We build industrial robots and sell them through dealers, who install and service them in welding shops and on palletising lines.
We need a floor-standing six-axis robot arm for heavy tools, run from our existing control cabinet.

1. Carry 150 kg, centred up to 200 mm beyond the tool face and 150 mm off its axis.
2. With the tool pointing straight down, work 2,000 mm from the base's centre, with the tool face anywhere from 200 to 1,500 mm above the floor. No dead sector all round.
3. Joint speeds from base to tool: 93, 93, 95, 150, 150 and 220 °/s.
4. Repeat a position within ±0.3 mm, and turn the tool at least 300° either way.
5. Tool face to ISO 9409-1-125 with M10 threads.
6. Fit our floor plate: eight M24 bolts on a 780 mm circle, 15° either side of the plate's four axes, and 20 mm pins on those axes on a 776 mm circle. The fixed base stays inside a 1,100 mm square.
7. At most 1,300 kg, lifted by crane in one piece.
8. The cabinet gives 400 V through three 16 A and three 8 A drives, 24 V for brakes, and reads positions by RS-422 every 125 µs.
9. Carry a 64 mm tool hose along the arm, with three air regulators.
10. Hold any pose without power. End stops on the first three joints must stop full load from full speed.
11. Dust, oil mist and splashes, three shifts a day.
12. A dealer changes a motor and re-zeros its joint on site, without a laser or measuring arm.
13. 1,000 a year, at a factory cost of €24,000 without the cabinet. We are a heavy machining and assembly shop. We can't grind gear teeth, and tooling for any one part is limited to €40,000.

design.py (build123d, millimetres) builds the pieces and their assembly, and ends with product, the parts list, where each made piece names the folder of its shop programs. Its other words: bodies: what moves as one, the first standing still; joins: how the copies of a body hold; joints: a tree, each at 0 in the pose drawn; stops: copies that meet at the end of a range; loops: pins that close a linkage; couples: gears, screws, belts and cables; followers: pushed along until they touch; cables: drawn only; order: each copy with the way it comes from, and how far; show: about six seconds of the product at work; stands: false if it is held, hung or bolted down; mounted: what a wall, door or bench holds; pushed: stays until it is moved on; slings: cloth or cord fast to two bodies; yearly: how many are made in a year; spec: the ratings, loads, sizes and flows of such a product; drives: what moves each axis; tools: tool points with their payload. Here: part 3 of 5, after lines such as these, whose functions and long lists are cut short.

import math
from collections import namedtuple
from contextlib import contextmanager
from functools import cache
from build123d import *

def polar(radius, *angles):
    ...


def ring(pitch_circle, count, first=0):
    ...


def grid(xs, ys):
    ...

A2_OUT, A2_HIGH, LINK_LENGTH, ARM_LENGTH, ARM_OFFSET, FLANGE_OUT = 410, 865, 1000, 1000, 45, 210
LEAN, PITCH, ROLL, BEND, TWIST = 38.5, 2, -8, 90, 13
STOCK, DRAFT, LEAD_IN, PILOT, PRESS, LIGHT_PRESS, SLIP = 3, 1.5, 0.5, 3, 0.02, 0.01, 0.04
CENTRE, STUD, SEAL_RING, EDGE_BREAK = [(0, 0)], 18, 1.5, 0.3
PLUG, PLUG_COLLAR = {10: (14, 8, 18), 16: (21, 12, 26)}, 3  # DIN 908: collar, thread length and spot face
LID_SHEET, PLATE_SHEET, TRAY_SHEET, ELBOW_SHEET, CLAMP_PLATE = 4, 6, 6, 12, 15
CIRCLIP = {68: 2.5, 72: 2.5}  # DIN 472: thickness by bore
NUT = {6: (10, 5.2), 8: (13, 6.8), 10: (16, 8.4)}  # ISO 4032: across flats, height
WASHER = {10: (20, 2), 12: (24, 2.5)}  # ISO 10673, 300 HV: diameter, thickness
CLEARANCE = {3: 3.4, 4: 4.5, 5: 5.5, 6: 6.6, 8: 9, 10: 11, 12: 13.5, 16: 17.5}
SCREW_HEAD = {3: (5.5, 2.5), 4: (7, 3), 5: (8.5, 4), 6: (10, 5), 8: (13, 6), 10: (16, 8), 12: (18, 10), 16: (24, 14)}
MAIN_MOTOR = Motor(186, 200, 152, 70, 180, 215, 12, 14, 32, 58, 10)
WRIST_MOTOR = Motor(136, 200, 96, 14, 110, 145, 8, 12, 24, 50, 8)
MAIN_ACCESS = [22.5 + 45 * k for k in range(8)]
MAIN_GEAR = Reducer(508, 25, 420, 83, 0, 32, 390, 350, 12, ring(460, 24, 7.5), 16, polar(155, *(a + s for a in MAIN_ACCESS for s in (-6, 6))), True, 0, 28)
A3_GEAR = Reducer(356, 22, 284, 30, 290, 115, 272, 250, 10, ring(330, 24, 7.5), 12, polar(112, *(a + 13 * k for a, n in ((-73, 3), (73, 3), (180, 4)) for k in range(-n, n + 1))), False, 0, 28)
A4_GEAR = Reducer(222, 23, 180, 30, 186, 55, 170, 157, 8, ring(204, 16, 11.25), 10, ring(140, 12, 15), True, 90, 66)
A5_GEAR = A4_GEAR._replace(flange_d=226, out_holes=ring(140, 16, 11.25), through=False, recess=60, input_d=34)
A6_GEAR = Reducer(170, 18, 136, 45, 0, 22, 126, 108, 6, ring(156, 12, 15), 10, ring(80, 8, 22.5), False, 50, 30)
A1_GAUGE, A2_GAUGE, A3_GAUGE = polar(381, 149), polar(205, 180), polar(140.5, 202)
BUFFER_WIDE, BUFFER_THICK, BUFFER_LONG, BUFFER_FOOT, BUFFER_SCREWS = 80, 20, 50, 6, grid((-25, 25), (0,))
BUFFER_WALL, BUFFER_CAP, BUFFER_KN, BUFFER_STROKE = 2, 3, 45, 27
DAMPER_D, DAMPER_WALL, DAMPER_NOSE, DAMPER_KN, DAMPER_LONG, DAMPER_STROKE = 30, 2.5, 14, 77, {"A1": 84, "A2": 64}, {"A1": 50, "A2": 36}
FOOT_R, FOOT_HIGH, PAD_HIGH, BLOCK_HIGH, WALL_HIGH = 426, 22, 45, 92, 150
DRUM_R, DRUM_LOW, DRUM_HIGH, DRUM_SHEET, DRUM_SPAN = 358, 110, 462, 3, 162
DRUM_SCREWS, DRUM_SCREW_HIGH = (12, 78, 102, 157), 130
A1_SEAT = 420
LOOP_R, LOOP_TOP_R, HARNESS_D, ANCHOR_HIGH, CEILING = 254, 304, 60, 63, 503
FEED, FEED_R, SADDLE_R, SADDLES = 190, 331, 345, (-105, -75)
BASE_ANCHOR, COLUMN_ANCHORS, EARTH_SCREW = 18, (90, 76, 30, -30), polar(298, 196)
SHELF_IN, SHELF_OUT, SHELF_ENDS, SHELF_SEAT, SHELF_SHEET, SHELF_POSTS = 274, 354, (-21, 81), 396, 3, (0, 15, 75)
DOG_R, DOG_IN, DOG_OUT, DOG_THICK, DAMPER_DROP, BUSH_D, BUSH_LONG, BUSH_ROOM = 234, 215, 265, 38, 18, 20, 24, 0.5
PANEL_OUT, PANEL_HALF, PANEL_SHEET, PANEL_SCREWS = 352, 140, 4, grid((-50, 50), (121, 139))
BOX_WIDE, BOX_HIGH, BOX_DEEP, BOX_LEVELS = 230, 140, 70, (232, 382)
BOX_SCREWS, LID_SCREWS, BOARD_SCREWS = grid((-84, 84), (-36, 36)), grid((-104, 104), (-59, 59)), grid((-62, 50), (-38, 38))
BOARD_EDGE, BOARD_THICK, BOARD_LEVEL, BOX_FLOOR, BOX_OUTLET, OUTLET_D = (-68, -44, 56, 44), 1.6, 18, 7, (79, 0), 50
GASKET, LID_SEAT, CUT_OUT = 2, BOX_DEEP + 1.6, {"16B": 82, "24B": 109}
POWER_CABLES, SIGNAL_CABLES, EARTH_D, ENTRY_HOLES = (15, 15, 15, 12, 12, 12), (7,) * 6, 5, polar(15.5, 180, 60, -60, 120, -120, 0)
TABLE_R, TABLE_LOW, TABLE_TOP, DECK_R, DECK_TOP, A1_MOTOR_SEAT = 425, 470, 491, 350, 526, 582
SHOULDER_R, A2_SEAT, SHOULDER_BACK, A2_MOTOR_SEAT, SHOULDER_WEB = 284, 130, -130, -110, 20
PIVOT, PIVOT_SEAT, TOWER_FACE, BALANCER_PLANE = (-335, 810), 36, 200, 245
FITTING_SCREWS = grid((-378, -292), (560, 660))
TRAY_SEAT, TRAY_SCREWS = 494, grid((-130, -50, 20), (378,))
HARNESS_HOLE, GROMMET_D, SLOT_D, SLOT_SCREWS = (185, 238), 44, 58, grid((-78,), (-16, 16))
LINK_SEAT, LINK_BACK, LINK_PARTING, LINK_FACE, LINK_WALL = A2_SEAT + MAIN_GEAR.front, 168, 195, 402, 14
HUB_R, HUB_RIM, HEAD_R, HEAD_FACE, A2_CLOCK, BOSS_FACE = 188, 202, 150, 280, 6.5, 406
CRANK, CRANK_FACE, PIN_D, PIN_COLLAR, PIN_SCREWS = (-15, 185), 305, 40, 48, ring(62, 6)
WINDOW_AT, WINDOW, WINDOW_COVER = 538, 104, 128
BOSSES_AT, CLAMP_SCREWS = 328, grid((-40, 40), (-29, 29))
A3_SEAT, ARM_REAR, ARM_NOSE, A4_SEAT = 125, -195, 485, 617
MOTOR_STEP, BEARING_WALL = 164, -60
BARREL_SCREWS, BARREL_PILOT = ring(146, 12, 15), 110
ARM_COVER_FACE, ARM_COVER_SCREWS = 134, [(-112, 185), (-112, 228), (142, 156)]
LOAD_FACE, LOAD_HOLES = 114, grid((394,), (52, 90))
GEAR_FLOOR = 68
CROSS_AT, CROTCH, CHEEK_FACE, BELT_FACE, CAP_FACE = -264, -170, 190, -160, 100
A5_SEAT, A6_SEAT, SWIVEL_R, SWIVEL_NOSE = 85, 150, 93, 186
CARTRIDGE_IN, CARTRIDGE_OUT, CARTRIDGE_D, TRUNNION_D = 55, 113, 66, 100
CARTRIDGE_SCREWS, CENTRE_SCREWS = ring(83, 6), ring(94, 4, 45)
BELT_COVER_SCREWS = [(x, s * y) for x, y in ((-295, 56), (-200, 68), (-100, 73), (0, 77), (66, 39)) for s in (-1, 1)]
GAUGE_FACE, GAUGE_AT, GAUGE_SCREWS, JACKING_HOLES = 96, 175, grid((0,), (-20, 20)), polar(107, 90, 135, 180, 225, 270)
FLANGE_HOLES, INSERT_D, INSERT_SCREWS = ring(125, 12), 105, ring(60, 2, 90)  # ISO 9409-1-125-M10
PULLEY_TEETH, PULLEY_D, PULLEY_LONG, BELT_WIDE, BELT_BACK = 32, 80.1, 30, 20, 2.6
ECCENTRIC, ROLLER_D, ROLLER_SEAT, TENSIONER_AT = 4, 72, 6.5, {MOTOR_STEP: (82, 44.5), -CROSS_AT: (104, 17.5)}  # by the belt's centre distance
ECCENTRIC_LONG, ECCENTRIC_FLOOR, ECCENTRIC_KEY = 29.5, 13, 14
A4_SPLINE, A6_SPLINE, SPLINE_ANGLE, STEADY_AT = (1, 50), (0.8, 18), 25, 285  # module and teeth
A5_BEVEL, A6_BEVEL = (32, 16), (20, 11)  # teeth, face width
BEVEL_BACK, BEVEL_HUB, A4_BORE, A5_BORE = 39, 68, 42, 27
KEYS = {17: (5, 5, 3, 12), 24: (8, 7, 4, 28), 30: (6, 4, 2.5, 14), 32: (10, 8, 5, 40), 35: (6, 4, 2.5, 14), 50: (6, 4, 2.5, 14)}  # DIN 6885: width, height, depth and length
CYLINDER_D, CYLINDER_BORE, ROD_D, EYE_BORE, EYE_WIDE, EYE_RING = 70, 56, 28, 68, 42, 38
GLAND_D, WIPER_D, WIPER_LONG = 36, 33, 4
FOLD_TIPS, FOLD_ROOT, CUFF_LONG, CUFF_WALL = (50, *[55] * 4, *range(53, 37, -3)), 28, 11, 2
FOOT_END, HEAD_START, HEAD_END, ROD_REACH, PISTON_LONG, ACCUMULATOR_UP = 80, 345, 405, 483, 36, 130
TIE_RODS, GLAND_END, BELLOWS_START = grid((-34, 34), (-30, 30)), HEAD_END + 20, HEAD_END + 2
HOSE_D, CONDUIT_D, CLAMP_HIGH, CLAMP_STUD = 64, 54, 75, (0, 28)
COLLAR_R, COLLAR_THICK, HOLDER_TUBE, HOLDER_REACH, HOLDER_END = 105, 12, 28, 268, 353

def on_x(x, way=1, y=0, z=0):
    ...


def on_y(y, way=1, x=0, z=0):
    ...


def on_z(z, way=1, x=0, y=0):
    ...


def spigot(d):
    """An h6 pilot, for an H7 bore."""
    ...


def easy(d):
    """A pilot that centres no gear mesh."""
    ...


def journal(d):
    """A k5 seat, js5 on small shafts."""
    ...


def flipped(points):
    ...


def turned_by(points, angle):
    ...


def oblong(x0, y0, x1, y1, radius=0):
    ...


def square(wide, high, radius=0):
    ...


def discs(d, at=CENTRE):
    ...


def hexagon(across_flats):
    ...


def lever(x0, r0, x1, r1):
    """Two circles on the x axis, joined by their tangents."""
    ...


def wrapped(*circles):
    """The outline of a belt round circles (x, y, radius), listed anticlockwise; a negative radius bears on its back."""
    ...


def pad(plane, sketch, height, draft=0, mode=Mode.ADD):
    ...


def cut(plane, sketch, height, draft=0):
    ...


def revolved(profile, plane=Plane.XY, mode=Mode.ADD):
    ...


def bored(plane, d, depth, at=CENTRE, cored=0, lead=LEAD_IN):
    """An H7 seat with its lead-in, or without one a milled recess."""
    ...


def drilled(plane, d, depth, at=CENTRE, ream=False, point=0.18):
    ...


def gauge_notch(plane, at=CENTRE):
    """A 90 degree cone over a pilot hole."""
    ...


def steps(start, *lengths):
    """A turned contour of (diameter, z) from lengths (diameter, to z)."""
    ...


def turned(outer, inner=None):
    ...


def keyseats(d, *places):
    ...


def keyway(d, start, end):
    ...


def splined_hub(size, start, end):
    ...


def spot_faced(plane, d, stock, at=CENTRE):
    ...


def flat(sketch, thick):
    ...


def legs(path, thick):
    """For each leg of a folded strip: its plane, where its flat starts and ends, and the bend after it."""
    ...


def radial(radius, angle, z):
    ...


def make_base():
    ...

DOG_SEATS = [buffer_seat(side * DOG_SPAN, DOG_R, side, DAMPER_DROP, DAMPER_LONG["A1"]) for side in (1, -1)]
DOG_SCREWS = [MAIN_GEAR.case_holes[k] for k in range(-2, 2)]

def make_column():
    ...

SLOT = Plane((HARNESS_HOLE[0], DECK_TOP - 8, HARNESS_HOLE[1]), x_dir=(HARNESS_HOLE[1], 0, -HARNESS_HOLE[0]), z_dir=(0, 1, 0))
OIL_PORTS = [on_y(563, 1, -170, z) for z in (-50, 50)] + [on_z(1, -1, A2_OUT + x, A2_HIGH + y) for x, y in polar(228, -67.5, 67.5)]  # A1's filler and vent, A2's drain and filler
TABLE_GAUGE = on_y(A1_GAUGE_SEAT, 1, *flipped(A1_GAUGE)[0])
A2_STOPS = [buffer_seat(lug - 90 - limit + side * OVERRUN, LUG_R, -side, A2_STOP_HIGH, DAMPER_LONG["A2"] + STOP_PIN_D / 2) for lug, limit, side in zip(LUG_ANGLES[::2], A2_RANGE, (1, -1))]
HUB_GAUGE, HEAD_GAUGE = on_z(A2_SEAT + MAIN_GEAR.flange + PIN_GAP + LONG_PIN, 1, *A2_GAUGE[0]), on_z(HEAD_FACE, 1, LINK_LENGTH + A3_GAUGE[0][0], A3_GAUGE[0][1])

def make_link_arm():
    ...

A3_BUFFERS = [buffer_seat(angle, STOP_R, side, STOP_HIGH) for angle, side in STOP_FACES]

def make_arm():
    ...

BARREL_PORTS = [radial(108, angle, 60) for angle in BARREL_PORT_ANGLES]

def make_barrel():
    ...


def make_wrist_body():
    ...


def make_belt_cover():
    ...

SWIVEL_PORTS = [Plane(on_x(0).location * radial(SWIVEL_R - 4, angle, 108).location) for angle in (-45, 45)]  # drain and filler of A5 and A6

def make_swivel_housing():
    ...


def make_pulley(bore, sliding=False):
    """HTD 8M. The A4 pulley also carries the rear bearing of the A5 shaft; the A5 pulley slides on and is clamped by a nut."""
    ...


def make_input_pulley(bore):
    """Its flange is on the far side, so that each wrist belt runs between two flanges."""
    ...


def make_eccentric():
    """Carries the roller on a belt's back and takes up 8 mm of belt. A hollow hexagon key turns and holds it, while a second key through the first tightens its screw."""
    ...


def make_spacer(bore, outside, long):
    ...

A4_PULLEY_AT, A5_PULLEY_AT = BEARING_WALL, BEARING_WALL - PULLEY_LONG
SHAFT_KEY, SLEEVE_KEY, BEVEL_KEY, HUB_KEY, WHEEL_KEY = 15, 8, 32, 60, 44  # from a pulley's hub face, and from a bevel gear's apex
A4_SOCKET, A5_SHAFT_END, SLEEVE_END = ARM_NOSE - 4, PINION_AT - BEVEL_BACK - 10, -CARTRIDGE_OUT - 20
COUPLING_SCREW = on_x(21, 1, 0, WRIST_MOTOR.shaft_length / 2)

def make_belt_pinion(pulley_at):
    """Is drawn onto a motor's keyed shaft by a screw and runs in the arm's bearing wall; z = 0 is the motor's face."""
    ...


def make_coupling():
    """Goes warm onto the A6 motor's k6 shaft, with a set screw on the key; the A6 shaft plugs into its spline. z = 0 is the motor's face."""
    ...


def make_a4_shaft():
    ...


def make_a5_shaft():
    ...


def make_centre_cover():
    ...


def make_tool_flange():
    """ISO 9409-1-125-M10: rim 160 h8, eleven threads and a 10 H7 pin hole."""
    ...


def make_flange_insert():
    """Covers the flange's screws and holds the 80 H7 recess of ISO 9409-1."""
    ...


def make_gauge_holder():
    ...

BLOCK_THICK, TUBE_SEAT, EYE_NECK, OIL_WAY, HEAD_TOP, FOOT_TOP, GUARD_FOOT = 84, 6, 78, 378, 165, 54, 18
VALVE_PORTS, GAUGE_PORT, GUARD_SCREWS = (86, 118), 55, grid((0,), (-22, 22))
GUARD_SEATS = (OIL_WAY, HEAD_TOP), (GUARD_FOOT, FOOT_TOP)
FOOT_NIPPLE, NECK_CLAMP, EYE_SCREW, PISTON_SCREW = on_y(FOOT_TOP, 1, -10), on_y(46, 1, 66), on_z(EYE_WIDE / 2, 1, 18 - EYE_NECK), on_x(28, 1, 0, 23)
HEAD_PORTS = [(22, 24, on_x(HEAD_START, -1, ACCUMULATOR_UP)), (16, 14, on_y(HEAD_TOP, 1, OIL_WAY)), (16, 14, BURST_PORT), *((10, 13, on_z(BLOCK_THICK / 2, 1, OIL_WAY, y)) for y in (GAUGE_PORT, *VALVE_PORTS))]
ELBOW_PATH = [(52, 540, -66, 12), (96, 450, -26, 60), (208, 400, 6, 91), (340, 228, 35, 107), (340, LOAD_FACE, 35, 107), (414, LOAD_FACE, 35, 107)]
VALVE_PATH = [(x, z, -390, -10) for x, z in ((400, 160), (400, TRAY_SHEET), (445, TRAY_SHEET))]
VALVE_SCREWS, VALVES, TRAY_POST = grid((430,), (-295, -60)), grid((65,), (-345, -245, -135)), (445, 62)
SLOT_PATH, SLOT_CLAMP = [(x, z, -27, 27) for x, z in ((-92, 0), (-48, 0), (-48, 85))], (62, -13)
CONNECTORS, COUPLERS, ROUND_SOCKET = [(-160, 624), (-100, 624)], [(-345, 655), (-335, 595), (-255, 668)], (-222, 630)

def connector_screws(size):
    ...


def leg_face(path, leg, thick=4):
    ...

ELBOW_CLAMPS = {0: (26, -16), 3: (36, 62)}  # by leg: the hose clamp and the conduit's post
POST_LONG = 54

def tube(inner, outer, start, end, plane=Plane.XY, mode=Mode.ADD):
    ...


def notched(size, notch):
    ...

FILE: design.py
def sockets(m):
    """The mouths of a motor's angled power and resolver sockets."""
    if m is MAIN_MOTOR:
        return [on_y(y, 1, m.cap / 2 + 24, z - m.length) for y, z in ((-4, -18), (34, -50))]
    return [on_z(46 - m.length, 1, m.square / 2 + 24, y) for y in (-20, 20)]


@cache
def make_motor_housing(m):
    end = -m.length - m.cap_length
    with BuildPart() as part:
        pad(on_z(0, -1), square(m.square, m.square) & discs(m.pitch_circle + 2.4 * m.screw), m.flange)
        pad(on_z(-m.flange, -1), notched(m.square, m.pitch_circle / math.sqrt(8) - m.screw), m.length - m.flange)
        pad(on_z(-m.length, -1), notched(m.cap, m.cap / 2 - 22), m.cap_length)
        for seam in (-m.flange - 22, 24 - m.length):
            cut(on_z(seam), square(m.square + 2, m.square + 2) - square(m.square - 2, m.square - 2), 1.5)
        pad(on_z(-m.length, -1), discs(10, ring((m.cap - 22) * math.sqrt(2), 4, 45)), 6)
        tube(0, spigot(m.pilot), 0, 4)
        tube(0, 36, end - m.cap_length / 4, end)
        for mouth in sockets(m):
            tube(0, 26, -32, 0, mouth)
            tube(0, 23, 0, 10, mouth)
            tube(0, 22, -26, 0, Plane(mouth.offset(-16).origin, z_dir=(1, 0, 0)))
        room = m.square - 24
        inside = steps(10 - m.length, (room, 60 - m.length), (2 * m.shaft + 8, 76 - m.length), (room, -22), (2 * m.shaft + 8, -6), (m.shaft + 2, 5))
        revolved([(0, 10 - m.length), *((d / 2, z) for d, z in inside), (0, 5)], mode=Mode.SUBTRACT)
        cut(on_z(1), discs(CLEARANCE[m.screw], ring(m.pitch_circle, 4, 45)), -m.flange - 1)
    return part.part


@cache
def make_motor_rotor(m):
    wide, high, depth, long = KEYS[m.shaft]
    with BuildPart() as part:
        turned(steps(12 - m.length, (m.shaft, 84 - m.length), (m.square / 2, -30), (m.shaft, 0), (journal(m.shaft), m.shaft_length)))
        pad(on_x(m.shaft / 2 - depth, 1, 0, m.shaft_length / 2), square(long, wide - SLIP, wide / 2 - 0.5), high)
        tube(0, 8, m.shaft_length - 19, m.shaft_length, mode=Mode.SUBTRACT)
    return part.part


@cache
def make_motor_stator(m):
    with BuildPart() as part:
        tube(m.square / 2 + 2, m.square - 24, 88 - m.length, -34)
        tube(m.square / 2 + 12, m.square - 36, 78 - m.length, -24)
    return part.part


@cache
def make_ring(inner, outer, start, end):
    with BuildPart() as part:
        tube(inner, outer, start, end)
    return part.part


def make_motor_brake(m):
    return make_ring(m.shaft + 0.1, m.square - 34, 32 - m.length, 60 - m.length)


def make_resolver(m):
    return make_ring(m.shaft + 0.6, m.shaft + 28, 10 - m.length, 28 - m.length)


def make_motor_bearing(m):
    return make_ring(m.shaft + SLIP, 2 * m.shaft + 8, 0, 16)


@cache
def make_motor_plug():
    with BuildPart() as part:
        turned(steps(0, (28, 20), (25, 42), (18, 52)), steps(0, (23, 10), (0, 52)))
    return part.part


# ---- Bought: cycloidal reducers, with discs and wheels at their pitch circles


def level(g, share):
    return round(share * (g.back + g.front)) - g.back


def case_top(g):
    return g.front - 4 if g.neck else g.flange


def cranks(g):
    return ring(0.42 * g.carrier, 3) if g.carrier > 200 else []


@cache
def make_reducer_case(g):
    with BuildPart() as part:
        turned(steps(-g.back, (spigot(g.pilot), 0), (g.flange_d, g.flange), *[(g.neck, case_top(g))] * bool(g.neck)), steps(-g.back, (g.bore, case_top(g))))
        drilled(on_z(g.flange), CLEARANCE[g.case_screw], g.flange, g.case_holes)
        if not g.neck:
            bored(on_z(g.flange), SCREW_HEAD[g.case_screw][0] + 2, g.case_screw, g.case_holes, lead=0)
        if g in (A4_GEAR, A5_GEAR):
            tube(0, 20, -13, 0, NECK_GAUGE)
            tube(0, 8, -9, 0, NECK_GAUGE, Mode.SUBTRACT)
            drilled(NECK_GAUGE, 5, 20)
        if g in (MAIN_GEAR, A3_GEAR):
            gauge_notch(on_z(case_top(g)), turned_by(A2_GAUGE if g is MAIN_GEAR else A3_GAUGE, 90))
        if g in (MAIN_GEAR, A5_GEAR):
            spot_faced(rim_port(g), PLUG[10][2], 6)
            tube(0, 10, -9, 0, rim_port(g), Mode.SUBTRACT)
            drilled(rim_port(g), 8, (g.flange_d - g.bore) / 2)
    return part.part


NECK_GAUGE = radial(103, 90, 40.5)


def rim_port(g):
    """An oil port between two screws of the case's flange; on A1 it is the lowest point, and the drain."""
    return radial(g.flange_d / 2 - 5, -90 if g == A5_GEAR else 90, g.flange / 2)


@cache
def make_reducer_output(g):
    with BuildPart() as part:
        tube(g.input_d + 0.1, easy(g.carrier), -g.back, level(g, 0.2))
        tube(60 * (g is A4_GEAR), easy(g.carrier), level(g, 0.6), g.front)
        pad(on_z(-g.back), discs(1.5 * g.out_screw, g.out_holes), g.back + g.front)
        if g in (A4_GEAR, A5_GEAR):
            gauge_notch(NECK_GAUGE.offset(g.carrier / 2 - NECK_GAUGE.origin.Y))
        if g.recess:
            bored(on_z(g.front), g.recess, 8)
        cut(on_z(g.front), discs(CLEARANCE[g.out_screw] if g.through else g.out_screw, g.out_holes), -g.back - g.front if g.through else -2 * g.out_screw - 2)
        if cranks(g):
            cut(on_z(-g.back), discs(g.carrier / 10, cranks(g)), level(g, 0.8) + g.back)
    return part.part


@cache
def make_cycloid_disc(g):
    with BuildPart() as part:
        shape = discs(g.bore - 2) - discs(g.input_d + 0.2) - discs(1.5 * g.out_screw, g.out_holes)
        flat(shape - discs(g.carrier / 10, cranks(g)) if cranks(g) else shape, level(g, 0.4) - level(g, 0.2) - 2)
    return part.part


@cache
def make_crank_gear(g):
    with BuildPart() as part:
        turned(steps(-g.back - 14, (0.42 * g.carrier - g.input_d - 0.4, -g.back - 2), (g.carrier / 10, level(g, 0.8))))
    return part.part


def make_input_gear(g, motor_face):
    with BuildPart() as part:
        floor, end = motor_face + MAIN_MOTOR.shaft_length, level(g, 0.58)
        turned(steps(motor_face + 6, (50, floor + 6), (g.input_d, end)), steps(motor_face + 6, (MAIN_MOTOR.shaft, floor), (CLEARANCE[8], floor + 10), (15, end)))
        keyway(MAIN_MOTOR.shaft, motor_face, motor_face + 52)
    return part.part


A5_SEAL_AT = A4_SEAT + level(A4_GEAR, 0.6) - 0.1


def make_a4_input():
    """Runs in the barrel's shaft seal and holds the A5 shaft's, so that the A4 shaft plugs in outside the oil."""
    start, end, (module, teeth) = A4_SOCKET - A4_SEAT, A5_SEAL_AT - A4_SEAT, A4_SPLINE
    collar = (A4_GEAR.input_d, level(A4_GEAR, 0.4) - 0.9), (74, level(A4_GEAR, 0.4) + 0.9)  # runs between the two discs
    with BuildPart() as part:
        turned(steps(start, (65, -A4_GEAR.back - 14), *collar, (A4_GEAR.input_d, end)), steps(start, (module * (teeth - 2) + 0.2, end - 7), (50, end)))
        splined_hub(A4_SPLINE, start, start + 30)
    return part.part


def make_a5_input():
    """The cross shaft slides in on its key; the bearing beside its pulley locates it."""
    start, end = BEVEL_BACK - A5_SEAT, level(A5_GEAR, 0.6) - 0.1
    with BuildPart() as part:
        turned(steps(start, (A5_GEAR.input_d, end)), steps(start, (17 + LIGHT_PRESS, end)))
        keyway(17, start, end)
    return part.part


def make_a6_input():
    with BuildPart() as part:
        turned(steps(24 - A6_SEAT, (journal(17), BEVEL_BACK - A6_SEAT), (A6_GEAR.input_d, level(A6_GEAR, 0.58))))
        keyseats(17, BEVEL_KEY - A6_SEAT)
    return part.part

# ---- Bought: standard parts

BEARINGS = {"6003": (17, 35, 10), "61907": (35, 55, 10), "61910": (50, 72, 12), "61820": (100, 125, 13), "ET2520": (20, 25, 4), "62207": (35, ROLLER_D, 23), "SL04 5008": (PIN_D, EYE_BORE, EYE_RING)}


@cache
def make_bearing_ring(code, outer):
    """The rolling row is drawn as one band on the inner ring"""
    bore, outside, wide = BEARINGS[code]
    r = lambda share: (bore + share * (outside - bore)) / 2
    gap, inset = 0.02 * outer, 0.5 * (outer and "SL" in code)
    edge = 0.6 if wide > 5 else 0.2
    row = [(r(0.3 + 0.4 * outer), 0.25 * wide - gap), (r(0.8) + gap, 0.25 * wide - gap), (r(0.8) + gap, 0.75 * wide + gap), (r(0.3 + 0.4 * outer), 0.75 * wide + gap)]
    with BuildPart() as part:
        revolved([(r(outer), inset, edge), (row[0][0], inset), *row, (row[0][0], wide - inset), (r(outer), wide - inset, edge)])
    return part.part


@cache
def make_screw(size, length, washer=False):
    head, key = SCREW_HEAD[size]
    seat = on_z(WASHER[size][1] if washer else 0)
    with BuildPart() as part:
        revolved([(0, -length), (size / 2 - 0.5, -length), (size / 2, 0.5 - length), (size / 2, 0), (head / 2, 0), (head / 2, 0.9 * size), (head / 2 - 0.1 * size, size), (0, size)], seat)
        cut(seat.offset(size), hexagon(key), -0.55 * size)
        if washer:
            tube(0, WASHER[size][0], 0, WASHER[size][1])
    return part.part


@cache
def make_nut(size, thin=False):
    flats, high = NUT[size]
    with BuildPart() as part:
        flat(hexagon(flats) - discs(size), size / 2 if thin else high)
    return part.part


def make_damping_ring():
    """Its lips hold the bearing's outer ring from both sides."""
    _, outside, wide = BEARINGS["ET2520"]
    with BuildPart() as part:
        turned(steps(-3, (A5_BORE + 0.5, wide + 3)), steps(-3, (outside - 1.5, 0), (outside, wide), (outside - 1.5, wide + 3)))
    return part.part


@cache
def make_cable_saddle():
    """Ties the cables to the base's wall on their way from the boxes to the loop"""
    eye = on_x(0, 1, SADDLE_R - FEED_R, FEED - WALL_HIGH)
    with BuildPart() as part:
        tube(0, 6, -9, 0)
        pad(on_z(0), square(14, 14, 2), 26)
        tube(0, 52, -7, 7, eye)
        tube(0, 47, -7, 7, eye, Mode.SUBTRACT)
    return part.part


def make_lock_nut():
    with BuildPart() as part:
        turned(steps(0, (44, 1), (52, 8)), steps(0, (35, 8)))
        for angle in range(0, 360, 90):
            cut(on_z(0), Rot(0, 0, angle) * oblong(24, -2.5, 27, 2.5), 8)
    return part.part


def make_circlip(bore):
    with BuildPart() as part:
        flat(discs(bore + 3) - discs(bore - 7, [(-1, 0)]) - oblong(0, -7, bore, 7) - discs(2.5, polar(bore / 2 - 1.8, -20, 20)), CIRCLIP[bore])
    return part.part


@cache
def make_set_screw(size, length):
    with BuildPart() as part:
        turned(steps(-length, (size, 0)))
        cut(on_z(0), hexagon(size / 2), -0.39 * size)
    return part.part


@cache
def make_collar_plug(size, collar, long):
    with BuildPart() as part:
        turned(steps(-long, (size, 0), (collar, PLUG_COLLAR)))
        cut(on_z(PLUG_COLLAR), hexagon(size / 2), -size / 2)
    return part.part


def make_screw_plug(size):
    return make_collar_plug(size, *PLUG[size][:2])


def make_bursting_disc():
    with BuildPart() as part:
        add(make_fitting(16, 24, (20, 16), long=12))
        drilled(on_z(-12, -1), 8, 14, point=0)
        drilled(on_z(16), 10, 13, point=0)
    return part.part


@cache
def make_damper(axis):
    """Its tube folds between a solid foot and a solid nose, and is renewed after a crash."""
    long, r, nose = DAMPER_LONG[axis], DAMPER_D / 2, DAMPER_NOSE / 2
    with BuildPart() as part:
        revolved([(0, -8), (4, -8), (4, 0), (r, 0), (r, long - 3), (nose, long), (0, long)])
        tube(0, DAMPER_D - 2 * DAMPER_WALL, 4, long - 8, mode=Mode.SUBTRACT)
        drilled(on_z(-8, -1), 2, 13)  # lets the air out
    return part.part


@cache
def make_gauge_cartridge(pin):
    with BuildPart() as part:
        add(make_fitting(8, 14, (12, 9), (18, 18)))
        revolved([(0, -pin), (0.5, -pin), (2, 1.5 - pin), (2, 0), (0, 0)])
    return part.part


@cache
def make_stop_buffer():
    """Its capped tube stands on a foot between two screws, and is renewed after a crash."""
    with BuildPart() as part:
        pad(on_z(0), square(BUFFER_WIDE, BUFFER_THICK, 2), BUFFER_FOOT)
        tube(0, BUFFER_THICK, BUFFER_FOOT, BUFFER_LONG)
        tube(0, BUFFER_THICK - 2 * BUFFER_WALL, 0, BUFFER_LONG - BUFFER_CAP, mode=Mode.SUBTRACT)
        cut(on_z(0), discs(CLEARANCE[6], BUFFER_SCREWS), BUFFER_FOOT)
    return part.part


def make_earth_lug():
    with BuildPart() as part:
        flat(lever(0, 8, 16, 3) - discs(8.4), 1)
        tube(0, 6, 12, 22, on_x(0, 1, 0, 3.5))
    return part.part


@cache
def make_key(d):
    wide, high, depth, long = KEYS[d]
    with BuildPart() as part:
        pad(on_x(d / 2 - depth), lever((wide - long) / 2, wide / 2, (long - wide) / 2, wide / 2), high)
    return part.part


@cache
def make_belt(centres):
    """Goes on slack, and is tightened by the roller on its back. The teeth are left off"""
    along, aside = TENSIONER_AT[centres]
    wheels = (0, 0, PULLEY_D / 2), (centres, 0, PULLEY_D / 2), (along - ECCENTRIC, aside, -ROLLER_D / 2 - BELT_BACK - 0.02)
    inside, back = (wrapped(*((x, y, r + out) for x, y, r in wheels)) for out in (0.02, BELT_BACK))
    with BuildPart() as part:
        pad(on_z(-BELT_WIDE / 2), back - inside, BELT_WIDE)
    return part.part


@cache
def make_cap(d, rim=0):
    """An end cap's 1 mm rubber skin is squeezed by a fifth; skin and steel cup are drawn as one"""
    with BuildPart() as part:
        turned(steps(-8, (d + 0.4, 0), *[(rim, 4)] * bool(rim)), steps(-8, (d - 5, -2), (0, 4 * bool(rim))))
    return part.part


def make_grommet(d):
    with BuildPart() as part:
        turned(steps(-17, (d + 1, 0), (d + 6, 5)), steps(-17, (d - 9, 5)))
    return part.part


def make_cable_entry(cables, earth=False):
    """Grips and seals each cable in a hole of its own"""
    with BuildPart() as part:
        turned(steps(-13, (OUTLET_D + 1, 0), (56, 5)))
        for d, place in [*zip(cables, ENTRY_HOLES), *[(EARTH_D, (0, 0))] * earth]:
            cut(on_z(5), discs(d, [place]), -18)
    return part.part


def make_window_cover():
    with BuildPart() as part:
        pad(on_z(0), square(WINDOW_COVER, WINDOW_COVER, 14), 4, 20)
        pad(on_z(0, -1), square(WINDOW - 0.4, WINDOW - 0.4, 9.8), LINK_WALL + 1)
        pad(on_z(-LINK_WALL - 1, -1), square(WINDOW + 3, WINDOW + 3, 11.5), 6, 30)  # the lip that holds behind the wall
        cut(on_z(0, -1), square(WINDOW - 8, WINDOW - 8, 6), 30)
    return part.part


@cache
def make_fitting(stud, flats, *lengths, long=0):
    """A screwed-in fitting: its stud, a hexagon, and round lengths (diameter, to z)."""
    with BuildPart() as part:
        turned(steps(-(long or stud), (stud, 0), *lengths))
        if flats:
            pad(on_z(0), hexagon(flats), 7)
    return part.part


@cache
def make_hose_clamp(hose, outside, wide, high, ears=True):
    with BuildPart() as part:
        tube(0, 10, -STUD, 0)
        pad(on_z(0), square(wide - 2, 0.5 * outside, 4), high - hose / 2 - 2)
        if ears:
            pad(on_z(high - 10), square(wide - 8, outside + 16, min(4, wide / 7)), 20)
        band = [(0, -wide / 2), (outside / 2, -wide / 2, 2), (outside / 2, -wide / 4), (outside / 2 - 4, -wide / 4)]
        revolved(band + [(c[0], -c[1], *c[2:]) for c in band[::-1]], on_x(0, 1, 0, high))
        tube(0, hose + 1, -wide, wide, on_x(0, 1, 0, high), Mode.SUBTRACT)
    return part.part


TUBE_CLAMP_HIGH = 58


def make_tube_clamp():
    with BuildPart() as part:
        tube(0, 46, -26, 26, on_x(0))
        pad(on_z(-42), square(22, 20, 6), 80)
        pad(on_z(30), square(64, 42, 8), TUBE_CLAMP_HIGH - 30)
        pad(on_z(38), square(112, 22, 8), 16)
        for x, z in ((0, -31), (-45, 46), (45, 46)):
            pad(on_y(-18, 1, x, z), hexagon(13), 36)
        tube(0, HOLDER_TUBE, -30, 30, on_x(0), Mode.SUBTRACT)
        tube(0, 10, TUBE_CLAMP_HIGH - STUD - 3, TUBE_CLAMP_HIGH, mode=Mode.SUBTRACT)
    return part.part


def make_accumulator():
    with BuildPart() as part:
        revolved([(0, -20), (11, -20), (11, 0), (22, 0), (22, 24), (82, 30, 56), (82, 138), (84, 141), (82, 144), (82, 262, 60), (14, 268), (14, 284), (0, 284)])
        revolved([(0, -20), (5, -20), (5, 34), (75, 37, 50), (75, 255, 54), (0, 260)], mode=Mode.SUBTRACT)
    return part.part


def make_pressure_gauge():
    with BuildPart() as part:
        turned(steps(-10, (10, 0), (22, 36)))
        tube(0, 14, 0, 55, on_y(0, -1, 0, 24))
        revolved([(0, 12), (30, 12), (30, 34), (34, 35), (34, 41), (29, 41), (29, 39), (0, 39)], on_z(0, 1, 0, -80))
    return part.part


def make_bellows(long):
    """One cuff is clamped on the gland and the other on the rod. A2's range takes it from 76 to 292 long, and a crash to 317; pulled flat it would be 496."""
    step, gland, rod = (long - 2 * CUFF_LONG - 4) / len(FOLD_TIPS) / 2, GLAND_D / 2, ROD_D / 2
    radii = [r for tip in FOLD_TIPS for r in (FOLD_ROOT, tip)] + [FOLD_ROOT]
    folds = [(r, CUFF_LONG + 2 + k * step) for k, r in enumerate(radii)]
    outside = [(gland + CUFF_WALL, 0), (gland + CUFF_WALL, CUFF_LONG), *folds, (rod + CUFF_WALL, long - CUFF_LONG), (rod + CUFF_WALL, long)]
    inside = [(gland - 0.3, 0), (gland - 0.3, CUFF_LONG + 1), *((r - 7, z) for r, z in folds), (rod - 0.3, long - CUFF_LONG - 1), (rod - 0.3, long)]
    with BuildPart() as part:
        revolved(outside + inside[::-1])
    return part.part


def make_ear_clamp(seat):
    band = seat + 2 * CUFF_WALL - 0.4
    with BuildPart() as part:
        tube(band, band + 1.6, 2, 9)
        pad(on_z(2), oblong(-4, band / 2 + 0.2, 4, band / 2 + 4, 1), 7)
    return part.part


@cache
def make_air_valve():
    with BuildPart() as part:
        tube(0, 10, -STUD, 0)
        pad(on_z(0), square(58, 66, 5), 54)
        revolved([(0, -66), (15, -66, 3), (17, -40), (21, -40), (21, 0), (19, 0), (19, 74, 12), (0, 74)], on_x(0, 1, 0, 28))
        tube(0, 18, -44, 44, on_y(0, 1, 0, 28))
        tube(0, 34, 50, 66)
    return part.part


def make_round_socket():
    with BuildPart() as part:
        turned(steps(-STUD, (10, 0), (46, 8), (42, 44)))
        cut(on_z(44), discs(8, ring(20, 3, 90)), -20)
    return part.part


@cache
def make_connector(size):
    """Size 24B holds a module for each motor, with three power contacts and four small ones."""
    long, modules = CUT_OUT[size], [14.6 * (k - 2.5) for k in range(6)]
    with BuildPart() as part:
        flat(square(45, long + 32, 4) - discs(CLEARANCE[4], connector_screws(size)), 5)
        pad(on_z(5), square(43, long + 11, 4), 24)
        cut(on_z(29), square(35, long + 2, 2) - square(27, long - 10, 2), -14)
        if size == "24B":
            cut(on_z(29), discs(4, grid((-9, 0, 9), modules)) + discs(2, grid((-4.5, 4.5), [y + s for y in modules for s in (-4, 4)])), -8)
        else:
            cut(on_z(29), discs(4, grid((-6, 6), range(-28, 29, 8))), -8)
        pad(on_z(0, -1), square(34, long - 4, 3), 14)
    return part.part



BASE = Location()
COLUMN = Location(Plane.XZ)
SHOULDER = COLUMN * Pos(A2_OUT, A2_HIGH)
LINK = SHOULDER * Rot(0, 0, 90 + LEAN)
ARM = LINK * Pos(LINK_LENGTH, 0) * Rot(0, 0, PITCH - 90 - LEAN)
WRIST = ARM * Pos(ARM_LENGTH, ARM_OFFSET) * Rot(ROLL, 0, 0)
SWIVEL = WRIST * Rot(0, 0, BEND)
FORWARD, BACKWARD, OVER = on_x(0).location, on_x(0, -1).location, on_z(0, -1).location
FLANGE = SWIVEL * FORWARD * Rot(0, 0, 90 + TWIST)


def spot(frame, *point):
    return [round(v, 3) for v in (frame * Pos(*point)).position]


def way(frame, *vector):
    return [round(v, 6) for v in (frame * Pos(*vector)).position - frame.position]


A1_UNIT, A2_UNIT, A3_UNIT = COLUMN * on_y(A1_SEAT, -1).location, SHOULDER * Pos(0, 0, A2_SEAT), ARM * Pos(0, 0, A3_SEAT)
A2_OUTPUT, A3_OUTPUT = LINK * Pos(0, 0, A2_SEAT) * Rot(0, 0, A2_CLOCK), LINK * Pos(LINK_LENGTH, 0, A3_SEAT)
SHAFTS = ARM * Pos(0, ARM_OFFSET) * FORWARD
INNER_SHAFTS = SHAFTS * Rot(0, 0, ROLL)
A4_UNIT, A5_UNIT, A6_UNIT = SHAFTS * Pos(0, 0, A4_SEAT), SWIVEL * Pos(0, 0, A5_SEAT), SWIVEL * FORWARD * Pos(0, 0, A6_SEAT)
A4_OUTPUT, A5_OUTPUT, A6_OUTPUT = INNER_SHAFTS * Pos(0, 0, A4_SEAT), WRIST * Pos(0, 0, A5_SEAT), FLANGE * Pos(0, 0, A6_SEAT)
MAIN_MOTORS = [COLUMN * on_y(A1_MOTOR_SEAT, -1).location * Rot(0, 0, 180), SHOULDER * Pos(0, 0, A2_MOTOR_SEAT) * Rot(0, 0, 180), ARM * Pos(0, 0, -A3_SEAT) * Rot(0, 0, 90)]
WRIST_MOTORS = [SHAFTS * Pos(0, step * MOTOR_STEP, ARM_REAR) for step in (-1, 1, 0)]
MOTORS = [(MAIN_MOTOR, place) for place in MAIN_MOTORS] + [(WRIST_MOTOR, place) for place in WRIST_MOTORS]
PLUGS = [place * mouth.location for m, place in MOTORS for mouth in sockets(m)]
CROSS = WRIST * Pos(CROSS_AT, 0)
CARTRIDGES = [CROSS, SWIVEL]
SLEEVES = [place * Rot(0, 0, 180 / A6_BEVEL[0]) for place in CARTRIDGES]
CROSS_SHAFTS = [CROSS * Rot(0, 0, 180 / A5_BEVEL[0]), WRIST]
PIN_CENTRE = (COLUMN.inverse() * LINK * Pos(*CRANK)).position - Vector(PIVOT)
BALANCER = COLUMN * Pos(*PIVOT, BALANCER_PLANE) * Rot(0, 0, math.degrees(math.atan2(PIN_CENTRE.Y, PIN_CENTRE.X)))
ROD = BALANCER * Pos(PIN_CENTRE.length, 0)
PANEL = radial(PANEL_OUT, 180, 0).location
BOXES = [PANEL * Pos(0, high, PANEL_SHEET) for high in BOX_LEVELS]
FITTINGS = COLUMN * Pos(0, 0, TOWER_FACE)
BULKHEADS = [box * Pos(0, 0, LID_SEAT + LID_SHEET) * Rot(0, 0, 90) for box in BOXES] + [FITTINGS * Pos(*p, PLATE_SHEET) for p in CONNECTORS]
TRAY = Pos(0, 0, TRAY_SEAT) * Rot(0, 0, -90)
LINK_PLATE = LINK * Pos(BOSSES_AT, 0, BOSS_FACE)
ELBOW_SEATS = [ARM * legs(ELBOW_PATH, ELBOW_SHEET)[leg][0].location * Pos(*place) * OVER for leg, place in ELBOW_CLAMPS.items()]
POSTS = [TRAY * Pos(*TRAY_POST, TRAY_SHEET), ELBOW_SEATS[1]]
HOSE_CLAMPS = [POSTS[0] * Pos(0, 0, POST_LONG) * Rot(0, 0, 90), LINK_PLATE * Pos(*CLAMP_STUD, CLAMP_PLATE) * Rot(0, 0, 42), ELBOW_SEATS[0] * Rot(0, 0, -50)]
CONDUIT_CLAMPS = [COLUMN * SLOT.location * leg_face(SLOT_PATH, 1).location * Pos(*SLOT_CLAMP, -4) * OVER * Rot(0, 0, 25), POSTS[1] * Pos(0, 0, POST_LONG)]
REGULATORS = [TRAY * leg_face(VALVE_PATH, 0).location * Pos(*p) for p in VALVES]
ANCHORS = [Rot(0, 0, BASE_ANCHOR) * Pos(LOOP_R, 0, FOOT_HIGH), *(Rot(0, 0, angle) * Pos(LOOP_TOP_R, 0, CEILING) * OVER for angle in COLUMN_ANCHORS)]
BELLOWS, BELLOWS_LONG = BALANCER * Pos(BELLOWS_START, 0) * FORWARD, round(PIN_CENTRE.length - EYE_NECK - BELLOWS_START - 1)
EARTH = Pos(*EARTH_SCREW[0], FOOT_HIGH) * Rot(0, 0, 100)
BELTS = [SHAFTS * Pos(0, 0, A4_PULLEY_AT) * Rot(0, 0, -90) * OVER, SHAFTS * Pos(0, 0, A5_PULLEY_AT) * Rot(0, 0, 90) * OVER,
         CROSS * OVER * Pos(0, 0, CARTRIDGE_OUT), WRIST * OVER * Pos(0, 0, CARTRIDGE_OUT + PULLEY_LONG) * Rot(0, 0, 180)]
BELT_SIDES = -1, 1, 1, -1
BELT_LOOPS = [belt * on_z(18, side).location for belt, side in zip(BELTS, BELT_SIDES)]
TENSIONERS = [belt * Pos(TENSIONER_AT[centres][0], side * TENSIONER_AT[centres][1]) for belt, side, centres in zip(BELTS, BELT_SIDES, (MOTOR_STEP, MOTOR_STEP, -CROSS_AT, -CROSS_AT))]
ROLLERS = [(place * Pos(-ECCENTRIC, 0), body) for place, body in zip(TENSIONERS, ("arm", "arm", "wrist", "wrist"))]
SCREW_PLUGS = [frame * port.offset(SEAL_RING).location for frame, ports in ((COLUMN, OIL_PORTS), (SHAFTS * Pos(0, 0, ARM_NOSE), BARREL_PORTS), (SWIVEL, SWIVEL_PORTS)) for port in ports]
RIM_PLUGS = [unit * rim_port(g).offset(SEAL_RING).location for unit, g in ((A1_UNIT, MAIN_GEAR), (A2_UNIT, MAIN_GEAR), (A5_UNIT, A5_GEAR))]
PORTS = [BALANCER * port.offset(SEAL_RING).location for _, _, port in HEAD_PORTS]
NIPPLES = [BALANCER * FOOT_NIPPLE.location, LINK * Pos(*CRANK, CRANK_FACE + 6)]
PISTON, COUPLING = ROD * FORWARD * Pos(0, 0, -ROD_REACH), INNER_SHAFTS * Pos(0, 0, ARM_REAR)
ROD_LOCKS = [PISTON * PISTON_SCREW.offset(-8).location, ROD * EYE_SCREW.offset(-1).location]
DOG = A1_UNIT * Pos(0, 0, MAIN_GEAR.flange)
DAMPERS = {"A1": [DOG * seat.location for seat in DOG_SEATS], "A2": [LINK * seat.location for seat in A2_STOPS]}
BUFFERS = [ARM * seat.location for seat in A3_BUFFERS]
COLLAR = FLANGE * Pos(0, 0, SWIVEL_NOSE + 2)
TUBE_CLAMP = COLLAR * Pos(HOLDER_REACH, 0, 2)
GAUGE_HOLDER = SWIVEL * Pos(GAUGE_AT, 0, GAUGE_FACE)
GAUGES = [COLUMN * TABLE_GAUGE.location, LINK * HUB_GAUGE.location, LINK * HEAD_GAUGE.location, A4_UNIT * NECK_GAUGE.location, A5_UNIT * NECK_GAUGE.location, GAUGE_HOLDER * Pos(0, 0, 8)]
CAPS = [*(SHOULDER * Pos(*p, 4) * OVER for p in polar(155, *MAIN_ACCESS)), COLUMN * Pos(*PIVOT, -154) * OVER, BALANCER * Pos(0, 0, BLOCK_THICK / 2 - 2)]

# Bearings: place, the body and copy in the bore, the body and copy round the outside. One ring of each is pressed, and the other slides.
FITTED = {
    "6003": [(WRIST_MOTORS[0] * Pos(0, 0, BEARING_WALL - ARM_REAR), "A4 rotor", "A4 belt pinion-1", "arm", "Arm-1"),
             (WRIST_MOTORS[1] * Pos(0, 0, BEARING_WALL - ARM_REAR), "A5 rotor", "A5 belt pinion-1", "arm", "Arm-1"),
             (CROSS * FORWARD * Pos(0, 0, -BEVEL_BACK - 10), "A6 shaft", "A6 shaft-1", "A5 shaft", "A5 bevel pinion-1"),
             (CROSS * Pos(0, 0, -CARTRIDGE_OUT - PULLEY_LONG), "A5 cross shaft", "Cross shaft-1", "A6 cross sleeve", "Sleeve pulley-1"),
             (WRIST * Pos(0, 0, -CARTRIDGE_OUT - PULLEY_LONG), "A5 input", "Cross shaft-2", "A6 sleeve", "A6 input pulley-1")],
    "61907": [*((place * Pos(0, 0, z), inside, f"Gear sleeve-{k}", outside, f"Bearing cartridge-{k}")
                for k, place, inside, outside in ((1, CROSS, "A6 cross sleeve", "wrist"), (2, SWIVEL, "A6 sleeve", "swivel")) for z in (-CARTRIDGE_IN - 10, -CARTRIDGE_OUT)),
              (SHAFTS * Pos(0, 0, A5_PULLEY_AT), "A5 shaft", "A5 shaft-1", "A4 shaft", "A4 pulley-1")],
    "61910": [(SHAFTS * Pos(0, 0, BEARING_WALL), "A4 shaft", "A4 shaft-1", "arm", "Arm-1"),
              (CROSS * FORWARD * Pos(0, 0, -BEVEL_HUB), "A5 shaft", "A5 bevel pinion-1", "wrist", "Pinion carrier-1"),
              (CROSS * Pos(0, 0, BEVEL_HUB - 12), "A5 cross shaft", "A5 bevel wheel-1", "wrist", "Wrist body-1")],
    "61820": [(WRIST * Pos(0, 0, -CARTRIDGE_OUT), "swivel", "Bearing cartridge-2", "wrist", "Wrist body-1")],
    "ET2520": [(SHAFTS * Pos(0, 0, STEADY_AT), "A6 shaft", "A6 shaft-1", "A5 shaft", "Damping ring-1")],
    "62207": [(place * Pos(0, 0, ROLLER_SEAT), body, f"Eccentric-{k}", f"roller {k}", None) for k, (place, body) in enumerate(ROLLERS, 1)],
    "SL04 5008": [(BALANCER * Pos(0, 0, -EYE_RING / 2), "column", "Pivot pin-1", "cylinder", "Cylinder foot-1"),
                  (ROD * Pos(0, 0, -EYE_RING / 2), "link arm", "Crank pin-1", "rod", "Rod eye-1")],
}


def pattern(frame, z, points):
    return [frame * Pos(x, y, z) for x, y in points]


def case_screws(g, frame):
    return pattern(frame, g.flange - g.case_screw * (not g.neck), g.case_holes)


def through_screws(g, frame):
    return [place * OVER for place in pattern(frame, -g.back, g.out_holes)]


def motor_screws(m, *frames):
    return [place * OVER for frame in frames for place in pattern(frame, -m.flange, ring(m.pitch_circle, 4, 45))]


# ISO 4762 screws, 10.9, set with thread locker: body, size, length, places
SCREWS = {
    "A1 output": ("base", 16, 140, through_screws(MAIN_GEAR, A1_UNIT)),
    "A1 case": ("column", 12, 30, case_screws(MAIN_GEAR, A1_UNIT)[2:-2]),
    "Stop dog": ("column", 12, 80, pattern(DOG, DOG_THICK, DOG_SCREWS)),
    **{f"Buffer {k}": ("arm", 6, 16, pattern(place, BUFFER_FOOT, BUFFER_SCREWS)) for k, place in enumerate(BUFFERS, 1)},
    "A2 case": ("column", 12, 30, case_screws(MAIN_GEAR, A2_UNIT)),
    "A2 output": ("link arm", 16, 140, through_screws(MAIN_GEAR, A2_OUTPUT)),
    "A3 case": ("arm", 10, 40, case_screws(A3_GEAR, A3_UNIT)),
    "A3 output": ("link arm", 12, 60, pattern(A3_OUTPUT, HEAD_FACE - A3_SEAT, A3_GEAR.out_holes)),
    "Barrel": ("arm", 10, 35, pattern(SHAFTS, ARM_NOSE + 14, BARREL_SCREWS)),
    "A4 case": ("arm", 8, 40, case_screws(A4_GEAR, A4_UNIT)),
    "A4 output": ("wrist", 10, 100, through_screws(A4_GEAR, A4_OUTPUT)),
    "A5 case": ("swivel", 8, 40, case_screws(A5_GEAR, A5_UNIT)),
    "A5 output": ("wrist", 10, 55, pattern(WRIST, CHEEK_FACE - 12, A5_GEAR.out_holes)),
    "A6 case": ("swivel", 6, 25, case_screws(A6_GEAR, A6_UNIT)),
    "A6 output": ("flange", 10, 30, pattern(FLANGE, FLANGE_OUT - 27, A6_GEAR.out_holes)),
    "Insert": ("flange", 4, 12, pattern(FLANGE, FLANGE_OUT - 12, INSERT_SCREWS)),
    "Centre cover": ("wrist", 5, 16, pattern(WRIST, CHEEK_FACE - 6, CENTRE_SCREWS)),
    "Cartridge": ("wrist", 6, 25, pattern(CROSS * OVER, CARTRIDGE_OUT - 6, CARTRIDGE_SCREWS)),
    "Trunnion": ("swivel", 6, 25, pattern(SWIVEL * OVER, CARTRIDGE_OUT - 6, CARTRIDGE_SCREWS)),
    "Belt cover": ("wrist", 5, 25, pattern(WRIST * OVER, 15 - BELT_FACE, BELT_COVER_SCREWS)),
    "Gauge holder": ("swivel", 4, 12, pattern(GAUGE_HOLDER, 8, GAUGE_SCREWS)),
    "A1 motor": ("column", 12, 30, motor_screws(*MOTORS[0])),
    "A2 motor": ("column", 12, 30, motor_screws(*MOTORS[1])),
    "A3 motor": ("arm", 12, 30, motor_screws(*MOTORS[2])),
    **{f"A{k} input": (f"A{k} rotor", 8, 25, pattern(place, MAIN_MOTOR.shaft_length + 10, CENTRE)) for k, place in enumerate(MAIN_MOTORS, 1)},
    **{f"A{k} pinion": (f"A{k} rotor", 8, 110, pattern(WRIST_MOTORS[k - 4], BEARING_WALL - ARM_REAR + 10, CENTRE)) for k in (4, 5)},
    **{f"A{k} motor": ("arm", 8, 25, motor_screws(*MOTORS[k - 1])) for k in (4, 5, 6)},
    "Crank pin": ("link arm", 5, 16, pattern(LINK * Pos(*CRANK), CRANK_FACE + 6, PIN_SCREWS)),
    "Guard": ("cylinder", 8, 16, [p for x, y in GUARD_SEATS for p in pattern(BALANCER * on_y(y, 1, x).location, 4, GUARD_SCREWS)]),
    **{f"Tensioner {k}": (body, 8, 25 if k % 2 else 55, [place * Pos(ECCENTRIC, 0, ECCENTRIC_FLOOR)]) for k, (place, body) in enumerate(ROLLERS, 1)},
    "Earth": ("base", 8, 16, pattern(EARTH, 1, CENTRE)),
    "Drum": ("base", 6, 12, [radial(DRUM_R + DRUM_SHEET, side * a, DRUM_SCREW_HIGH).location for side in (1, -1) for a in DRUM_SCREWS]),
    "Shelf": ("base", 6, 12, pattern(BASE, SHELF_SEAT + SHELF_SHEET, polar(SADDLE_R, *SHELF_POSTS))),
    "Panel": ("base", 8, 20, pattern(PANEL, PANEL_SHEET, PANEL_SCREWS)),
    "Box": ("base", 6, 20, [p for box in BOXES for p in pattern(box, BOX_FLOOR, BOX_SCREWS)]),
    "Board": ("base", 3, 8, pattern(BOXES[1], BOARD_LEVEL + BOARD_THICK, BOARD_SCREWS)),
    "Lid": ("base", 5, 16, [p for box in BOXES for p in pattern(box, LID_SEAT + LID_SHEET, LID_SCREWS)]),
    "Box connector": ("base", 4, 10, [p for place, size in zip(BULKHEADS, ("24B", "16B")) for p in pattern(place, 5, connector_screws(size))]),
    "Plate connector": ("column", 4, 10, [p for place in BULKHEADS[2:] for p in pattern(place, 5, connector_screws("16B"))]),
    "Fitting plate": ("column", 8, 16, pattern(FITTINGS, PLATE_SHEET, FITTING_SCREWS)),
    "Tray": ("column", 8, 16, pattern(BASE, TRAY_SEAT + TRAY_SHEET, flipped(TRAY_SCREWS))),
    "Valve panel": ("column", 8, 20, pattern(TRAY, TRAY_SHEET + 4, VALVE_SCREWS)),
    "Conduit bracket": ("column", 6, 16, pattern(COLUMN * SLOT.location, 4, SLOT_SCREWS)),
    "Tray post": ("column", 10, 20, pattern(POSTS[0] * OVER, TRAY_SHEET, CENTRE)),
    "Elbow post": ("arm", 10, 25, pattern(POSTS[1] * OVER, ELBOW_SHEET, CENTRE)),
    "Elbow bracket": ("arm", 10, 40, pattern(ARM, LOAD_FACE + ELBOW_SHEET, LOAD_HOLES)),
    "Cable cover": ("arm", 6, 16, pattern(ARM, ARM_COVER_FACE + 3, ARM_COVER_SCREWS)),
    "Clamp plate": ("link arm", 8, 25, pattern(LINK_PLATE, CLAMP_PLATE, CLAMP_SCREWS)),
    "Collar": ("flange", 6, 30, pattern(COLLAR * on_x(0, -1, 0, COLLAR_THICK / 2).location, 14, grid((0,), (-COLLAR_R - 22, COLLAR_R + 22)))),
}
WASHERED = "A3 output", "A5 output", "Barrel"  # their heads would sink into the aluminium, so each has a captive hardened washer


# Nuts behind sheet, set with thread locker: body, size, places
NUTS = {
    "Box": ("base", 6, [p * OVER for box in BOXES for p in pattern(box, -PANEL_SHEET, BOX_SCREWS)]),
    "Valve panel": ("column", 8, [p * OVER for p in pattern(TRAY, 0, VALVE_SCREWS)]),
    "Coupler": ("column", 10, [p * OVER for p in pattern(FITTINGS, 0, [*COUPLERS, ROUND_SOCKET])]),
    "Regulator": ("column", 10, [place * Pos(0, 0, -4) * OVER for place in REGULATORS]),
    "Conduit clamp": ("column", 10, [CONDUIT_CLAMPS[0] * Pos(0, 0, -4) * OVER]),
}


def nuts(size):
    return [place * make_nut(size) for row in NUTS.values() if row[1] == size for place in row[2]]


def screws(*size, washer=False):
    return [place * make_screw(*size, washer) for role, row in SCREWS.items() if row[1:3] == size and (role in WASHERED) == washer for place in row[3]]


def rings(code, outer):
    return [place * make_bearing_ring(code, outer) for place, *_ in FITTED[code]]


def cycloid_discs(g, *frames):
    return [frame * Pos(0, 0, level(g, share) + 1) * make_cycloid_disc(g) for frame in frames for share in (0.2, 0.4)]


def crank_gears(g, *frames):
    return [frame * Pos(*p) * make_crank_gear(g) for frame in frames for p in cranks(g)]


def main_bearings(g, *frames):
    return [frame * Pos(0, 0, level(g, share)) * make_ring(easy(g.carrier) + SLIP, g.bore, 0, level(g, 0.16) + g.back) for frame in frames for share in (0.02, 0.62)]


def lip_seals(g, *frames):
    return [frame * make_ring(g.carrier - 1.2, g.bore + 1, case_top(g) - 7, case_top(g) - 1) for frame in frames]


if __name__ == "__main__":
    assembly = Compound(children=[
        BASE * make_base(),  # Base frame-1

        COLUMN * make_column(),  # Rotating column-1
        LINK * make_link_arm(),  # Link arm-1
        ARM * make_arm(),  # Arm-1
        SHAFTS * Pos(0, 0, ARM_NOSE) * make_barrel(),  # Barrel-1
        WRIST * make_wrist_body(),  # Wrist body-1
        WRIST * Pos(0, 0, BELT_FACE) * OVER * make_belt_cover(),  # Belt cover-1
        WRIST * make_centre_cover(),  # Centre cover-1
        SWIVEL * make_swivel_housing(),  # Swivel housing-1
        FLANGE * make_tool_flange(),  # Tool flange-1
        FLANGE * make_flange_insert(),  # Flange insert-1
        GAUGE_HOLDER * make_gauge_holder(),  # Gauge holder-1
        *[place * make_reducer_case(MAIN_GEAR) for place in (A1_UNIT, A2_UNIT)],  # Main reducer case
        *[place * make_reducer_output(MAIN_GEAR) for place in (A1_UNIT, A2_OUTPUT)],  # Main reducer output
        *cycloid_discs(MAIN_GEAR, A1_UNIT, A2_OUTPUT),  # Main reducer disc
        *crank_gears(MAIN_GEAR, A1_UNIT, A2_OUTPUT),  # Main reducer crank
        *main_bearings(MAIN_GEAR, A1_UNIT, A2_UNIT),  # Main reducer bearing
        *lip_seals(MAIN_GEAR, A1_UNIT, A2_UNIT),  # Main reducer seal
        A1_UNIT * Rot(0, 0, 180) * make_input_gear(MAIN_GEAR, A1_SEAT - A1_MOTOR_SEAT),  # A1 reducer input-1
        A2_UNIT * Rot(0, 0, 180) * make_input_gear(MAIN_GEAR, A2_MOTOR_SEAT - A2_SEAT),  # A2 reducer input-1
        A3_UNIT * make_reducer_case(A3_GEAR),  # A3 reducer case-1
        A3_OUTPUT * make_reducer_output(A3_GEAR),  # A3 reducer output-1
        *cycloid_discs(A3_GEAR, A3_OUTPUT),  # A3 reducer disc
        *crank_gears(A3_GEAR, A3_OUTPUT),  # A3 reducer crank
        *main_bearings(A3_GEAR, A3_UNIT),  # A3 reducer bearing
        *lip_seals(A3_GEAR, A3_UNIT),  # A3 reducer seal
        A3_UNIT * Rot(0, 0, 90) * make_input_gear(A3_GEAR, -2 * A3_SEAT),  # A3 reducer input-1
        A4_UNIT * make_reducer_case(A4_GEAR),  # A4 reducer case-1
        A4_OUTPUT * make_reducer_output(A4_GEAR),  # A4 reducer output-1
        *cycloid_discs(A4_GEAR, A4_OUTPUT),  # A4 reducer disc
        *main_bearings(A4_GEAR, A4_UNIT),  # A4 reducer bearing
        *lip_seals(A4_GEAR, A4_UNIT),  # A4 reducer seal
        A4_UNIT * make_a4_input(),  # A4 reducer input-1
        A5_UNIT * make_reducer_case(A5_GEAR),  # A5 reducer case-1
        A5_OUTPUT * make_reducer_output(A5_GEAR),  # A5 reducer output-1
        *cycloid_discs(A5_GEAR, A5_OUTPUT),  # A5 reducer disc
        *main_bearings(A5_GEAR, A5_UNIT),  # A5 reducer bearing
        *lip_seals(A5_GEAR, A5_UNIT),  # A5 reducer seal
        A5_OUTPUT * make_a5_input(),  # A5 reducer input-1
        A6_UNIT * make_reducer_case(A6_GEAR),  # A6 reducer case-1
        A6_OUTPUT * make_reducer_output(A6_GEAR),  # A6 reducer output-1
        *cycloid_discs(A6_GEAR, A6_OUTPUT),  # A6 reducer disc
        *main_bearings(A6_GEAR, A6_UNIT),  # A6 reducer bearing
        *lip_seals(A6_GEAR, A6_UNIT),  # A6 reducer seal
        A6_UNIT * Rot(0, 0, 180) * make_a6_input(),  # A6 reducer input-1
        *[place * make_motor_housing(MAIN_MOTOR) for place in MAIN_MOTORS],  # Main motor housing
        *[place * make_motor_stator(MAIN_MOTOR) for place in MAIN_MOTORS],  # Main motor stator
        *[place * make_motor_rotor(MAIN_MOTOR) for place in MAIN_MOTORS],  # Main motor rotor
        *[place * make_motor_brake(MAIN_MOTOR) for place in MAIN_MOTORS],  # Main motor brake
        *[place * make_resolver(MAIN_MOTOR) for place in MAIN_MOTORS],  # Main motor resolver
        *[place * Pos(0, 0, z) * make_motor_bearing(MAIN_MOTOR) for place in MAIN_MOTORS for z in (-22, 60 - MAIN_MOTOR.length)],  # Main motor bearing
        *[place * make_motor_housing(WRIST_MOTOR) for place in WRIST_MOTORS],  # Wrist motor housing
        *[place * make_motor_stator(WRIST_MOTOR) for place in WRIST_MOTORS],  # Wrist motor stator
        *[place * Rot(0, 0, turn) * make_motor_rotor(WRIST_MOTOR) for place, turn in zip(WRIST_MOTORS, (0, 0, ROLL))],  # Wrist motor rotor
        *[place * make_motor_brake(WRIST_MOTOR) for place in WRIST_MOTORS],  # Wrist motor brake
        *[place * make_resolver(WRIST_MOTOR) for place in WRIST_MOTORS],  # Wrist motor resolver
        *[place * Pos(0, 0, z) * make_motor_bearing(WRIST_MOTOR) for place in WRIST_MOTORS for z in (-22, 60 - WRIST_MOTOR.length)],  # Wrist motor bearing
        *[place * make_motor_plug() for place in PLUGS],  # Motor plug
        WRIST_MOTORS[0] * make_belt_pinion(A4_PULLEY_AT),  # A4 belt pinion-1
        WRIST_MOTORS[1] * make_belt_pinion(A5_PULLEY_AT),  # A5 belt pinion-1
        *[place * make_belt(MOTOR_STEP) for place in BELT_LOOPS[:2]],  # Arm belt
        *[place * make_belt(-CROSS_AT) for place in BELT_LOOPS[2:]],  # Wrist belt
        *[place * make_eccentric() for place, _ in ROLLERS],  # Eccentric
        *[place * OVER * make_spacer(CLEARANCE[8], 24, PULLEY_LONG) for place in TENSIONERS[1::2]],  # Roller spacer
        ARM * make_ring(A3_GEAR.input_d - 1, 48, GEAR_FLOOR - 8, GEAR_FLOOR - 1),  # A3 shaft seal-1
        SHAFTS * make_ring(63, 91.5, ARM_NOSE + 4, ARM_NOSE + 14),  # A4 shaft seal-1
        SHAFTS * Pos(0, 0, A5_SEAL_AT) * make_ring(37.2, 50.8, -7, 0),  # A5 shaft seal-1
        *[place * Pos(0, 0, 18 - CARTRIDGE_OUT) * make_ring(34, 50.8, -7, 0) for place in CARTRIDGES],  # Sleeve seal
        *[place * make_ring(19.5, 28.5, 1, 5) for place in (*(sleeve * Pos(0, 0, SLEEVE_END) for sleeve in SLEEVES), SHAFTS * Pos(0, 0, A5_SHAFT_END) * OVER)],  # Inner shaft seal
        SHAFTS * Pos(0, 0, BEARING_WALL) * make_ring(65, 71.5, 12, 13.5),  # Wave spring-1
        CROSS * Pos(0, 0, BEVEL_HUB) * make_circlip(72),  # Circlip 72-1
        BALANCER * OVER * Pos(0, 0, (EYE_RING - 1) / 2) * make_circlip(EYE_BORE),  # Circlip 68-1
        SHAFTS * Pos(0, 0, A4_PULLEY_AT) * OVER * make_pulley(50),  # A4 pulley-1
        SLEEVES[0] * OVER * Pos(0, 0, CARTRIDGE_OUT) * make_pulley(35),  # Sleeve pulley-1
        SLEEVES[1] * OVER * Pos(0, 0, CARTRIDGE_OUT) * make_input_pulley(35),  # A6 input pulley-1
        INNER_SHAFTS * Pos(0, 0, A5_PULLEY_AT) * OVER * make_pulley(35, True),  # A5 pulley-1
        INNER_SHAFTS * Pos(0, 0, A5_PULLEY_AT - PULLEY_LONG) * OVER * make_lock_nut(),  # Lock nut-1
        CROSS_SHAFTS[0] * OVER * Pos(0, 0, CARTRIDGE_OUT + PULLEY_LONG) * make_pulley(17),  # Shaft pulley-1
        CROSS_SHAFTS[1] * OVER * Pos(0, 0, CARTRIDGE_OUT + PULLEY_LONG) * make_input_pulley(17),  # A5 input pulley-1
        COUPLING * make_coupling(),  # Coupling-1
        COUPLING * COUPLING_SCREW.location * make_set_screw(6, 6),  # Set screw M6x6-1
        SHAFTS * make_a4_shaft(),  # A4 shaft-1
        INNER_SHAFTS * make_a5_shaft(),  # A5 shaft-1
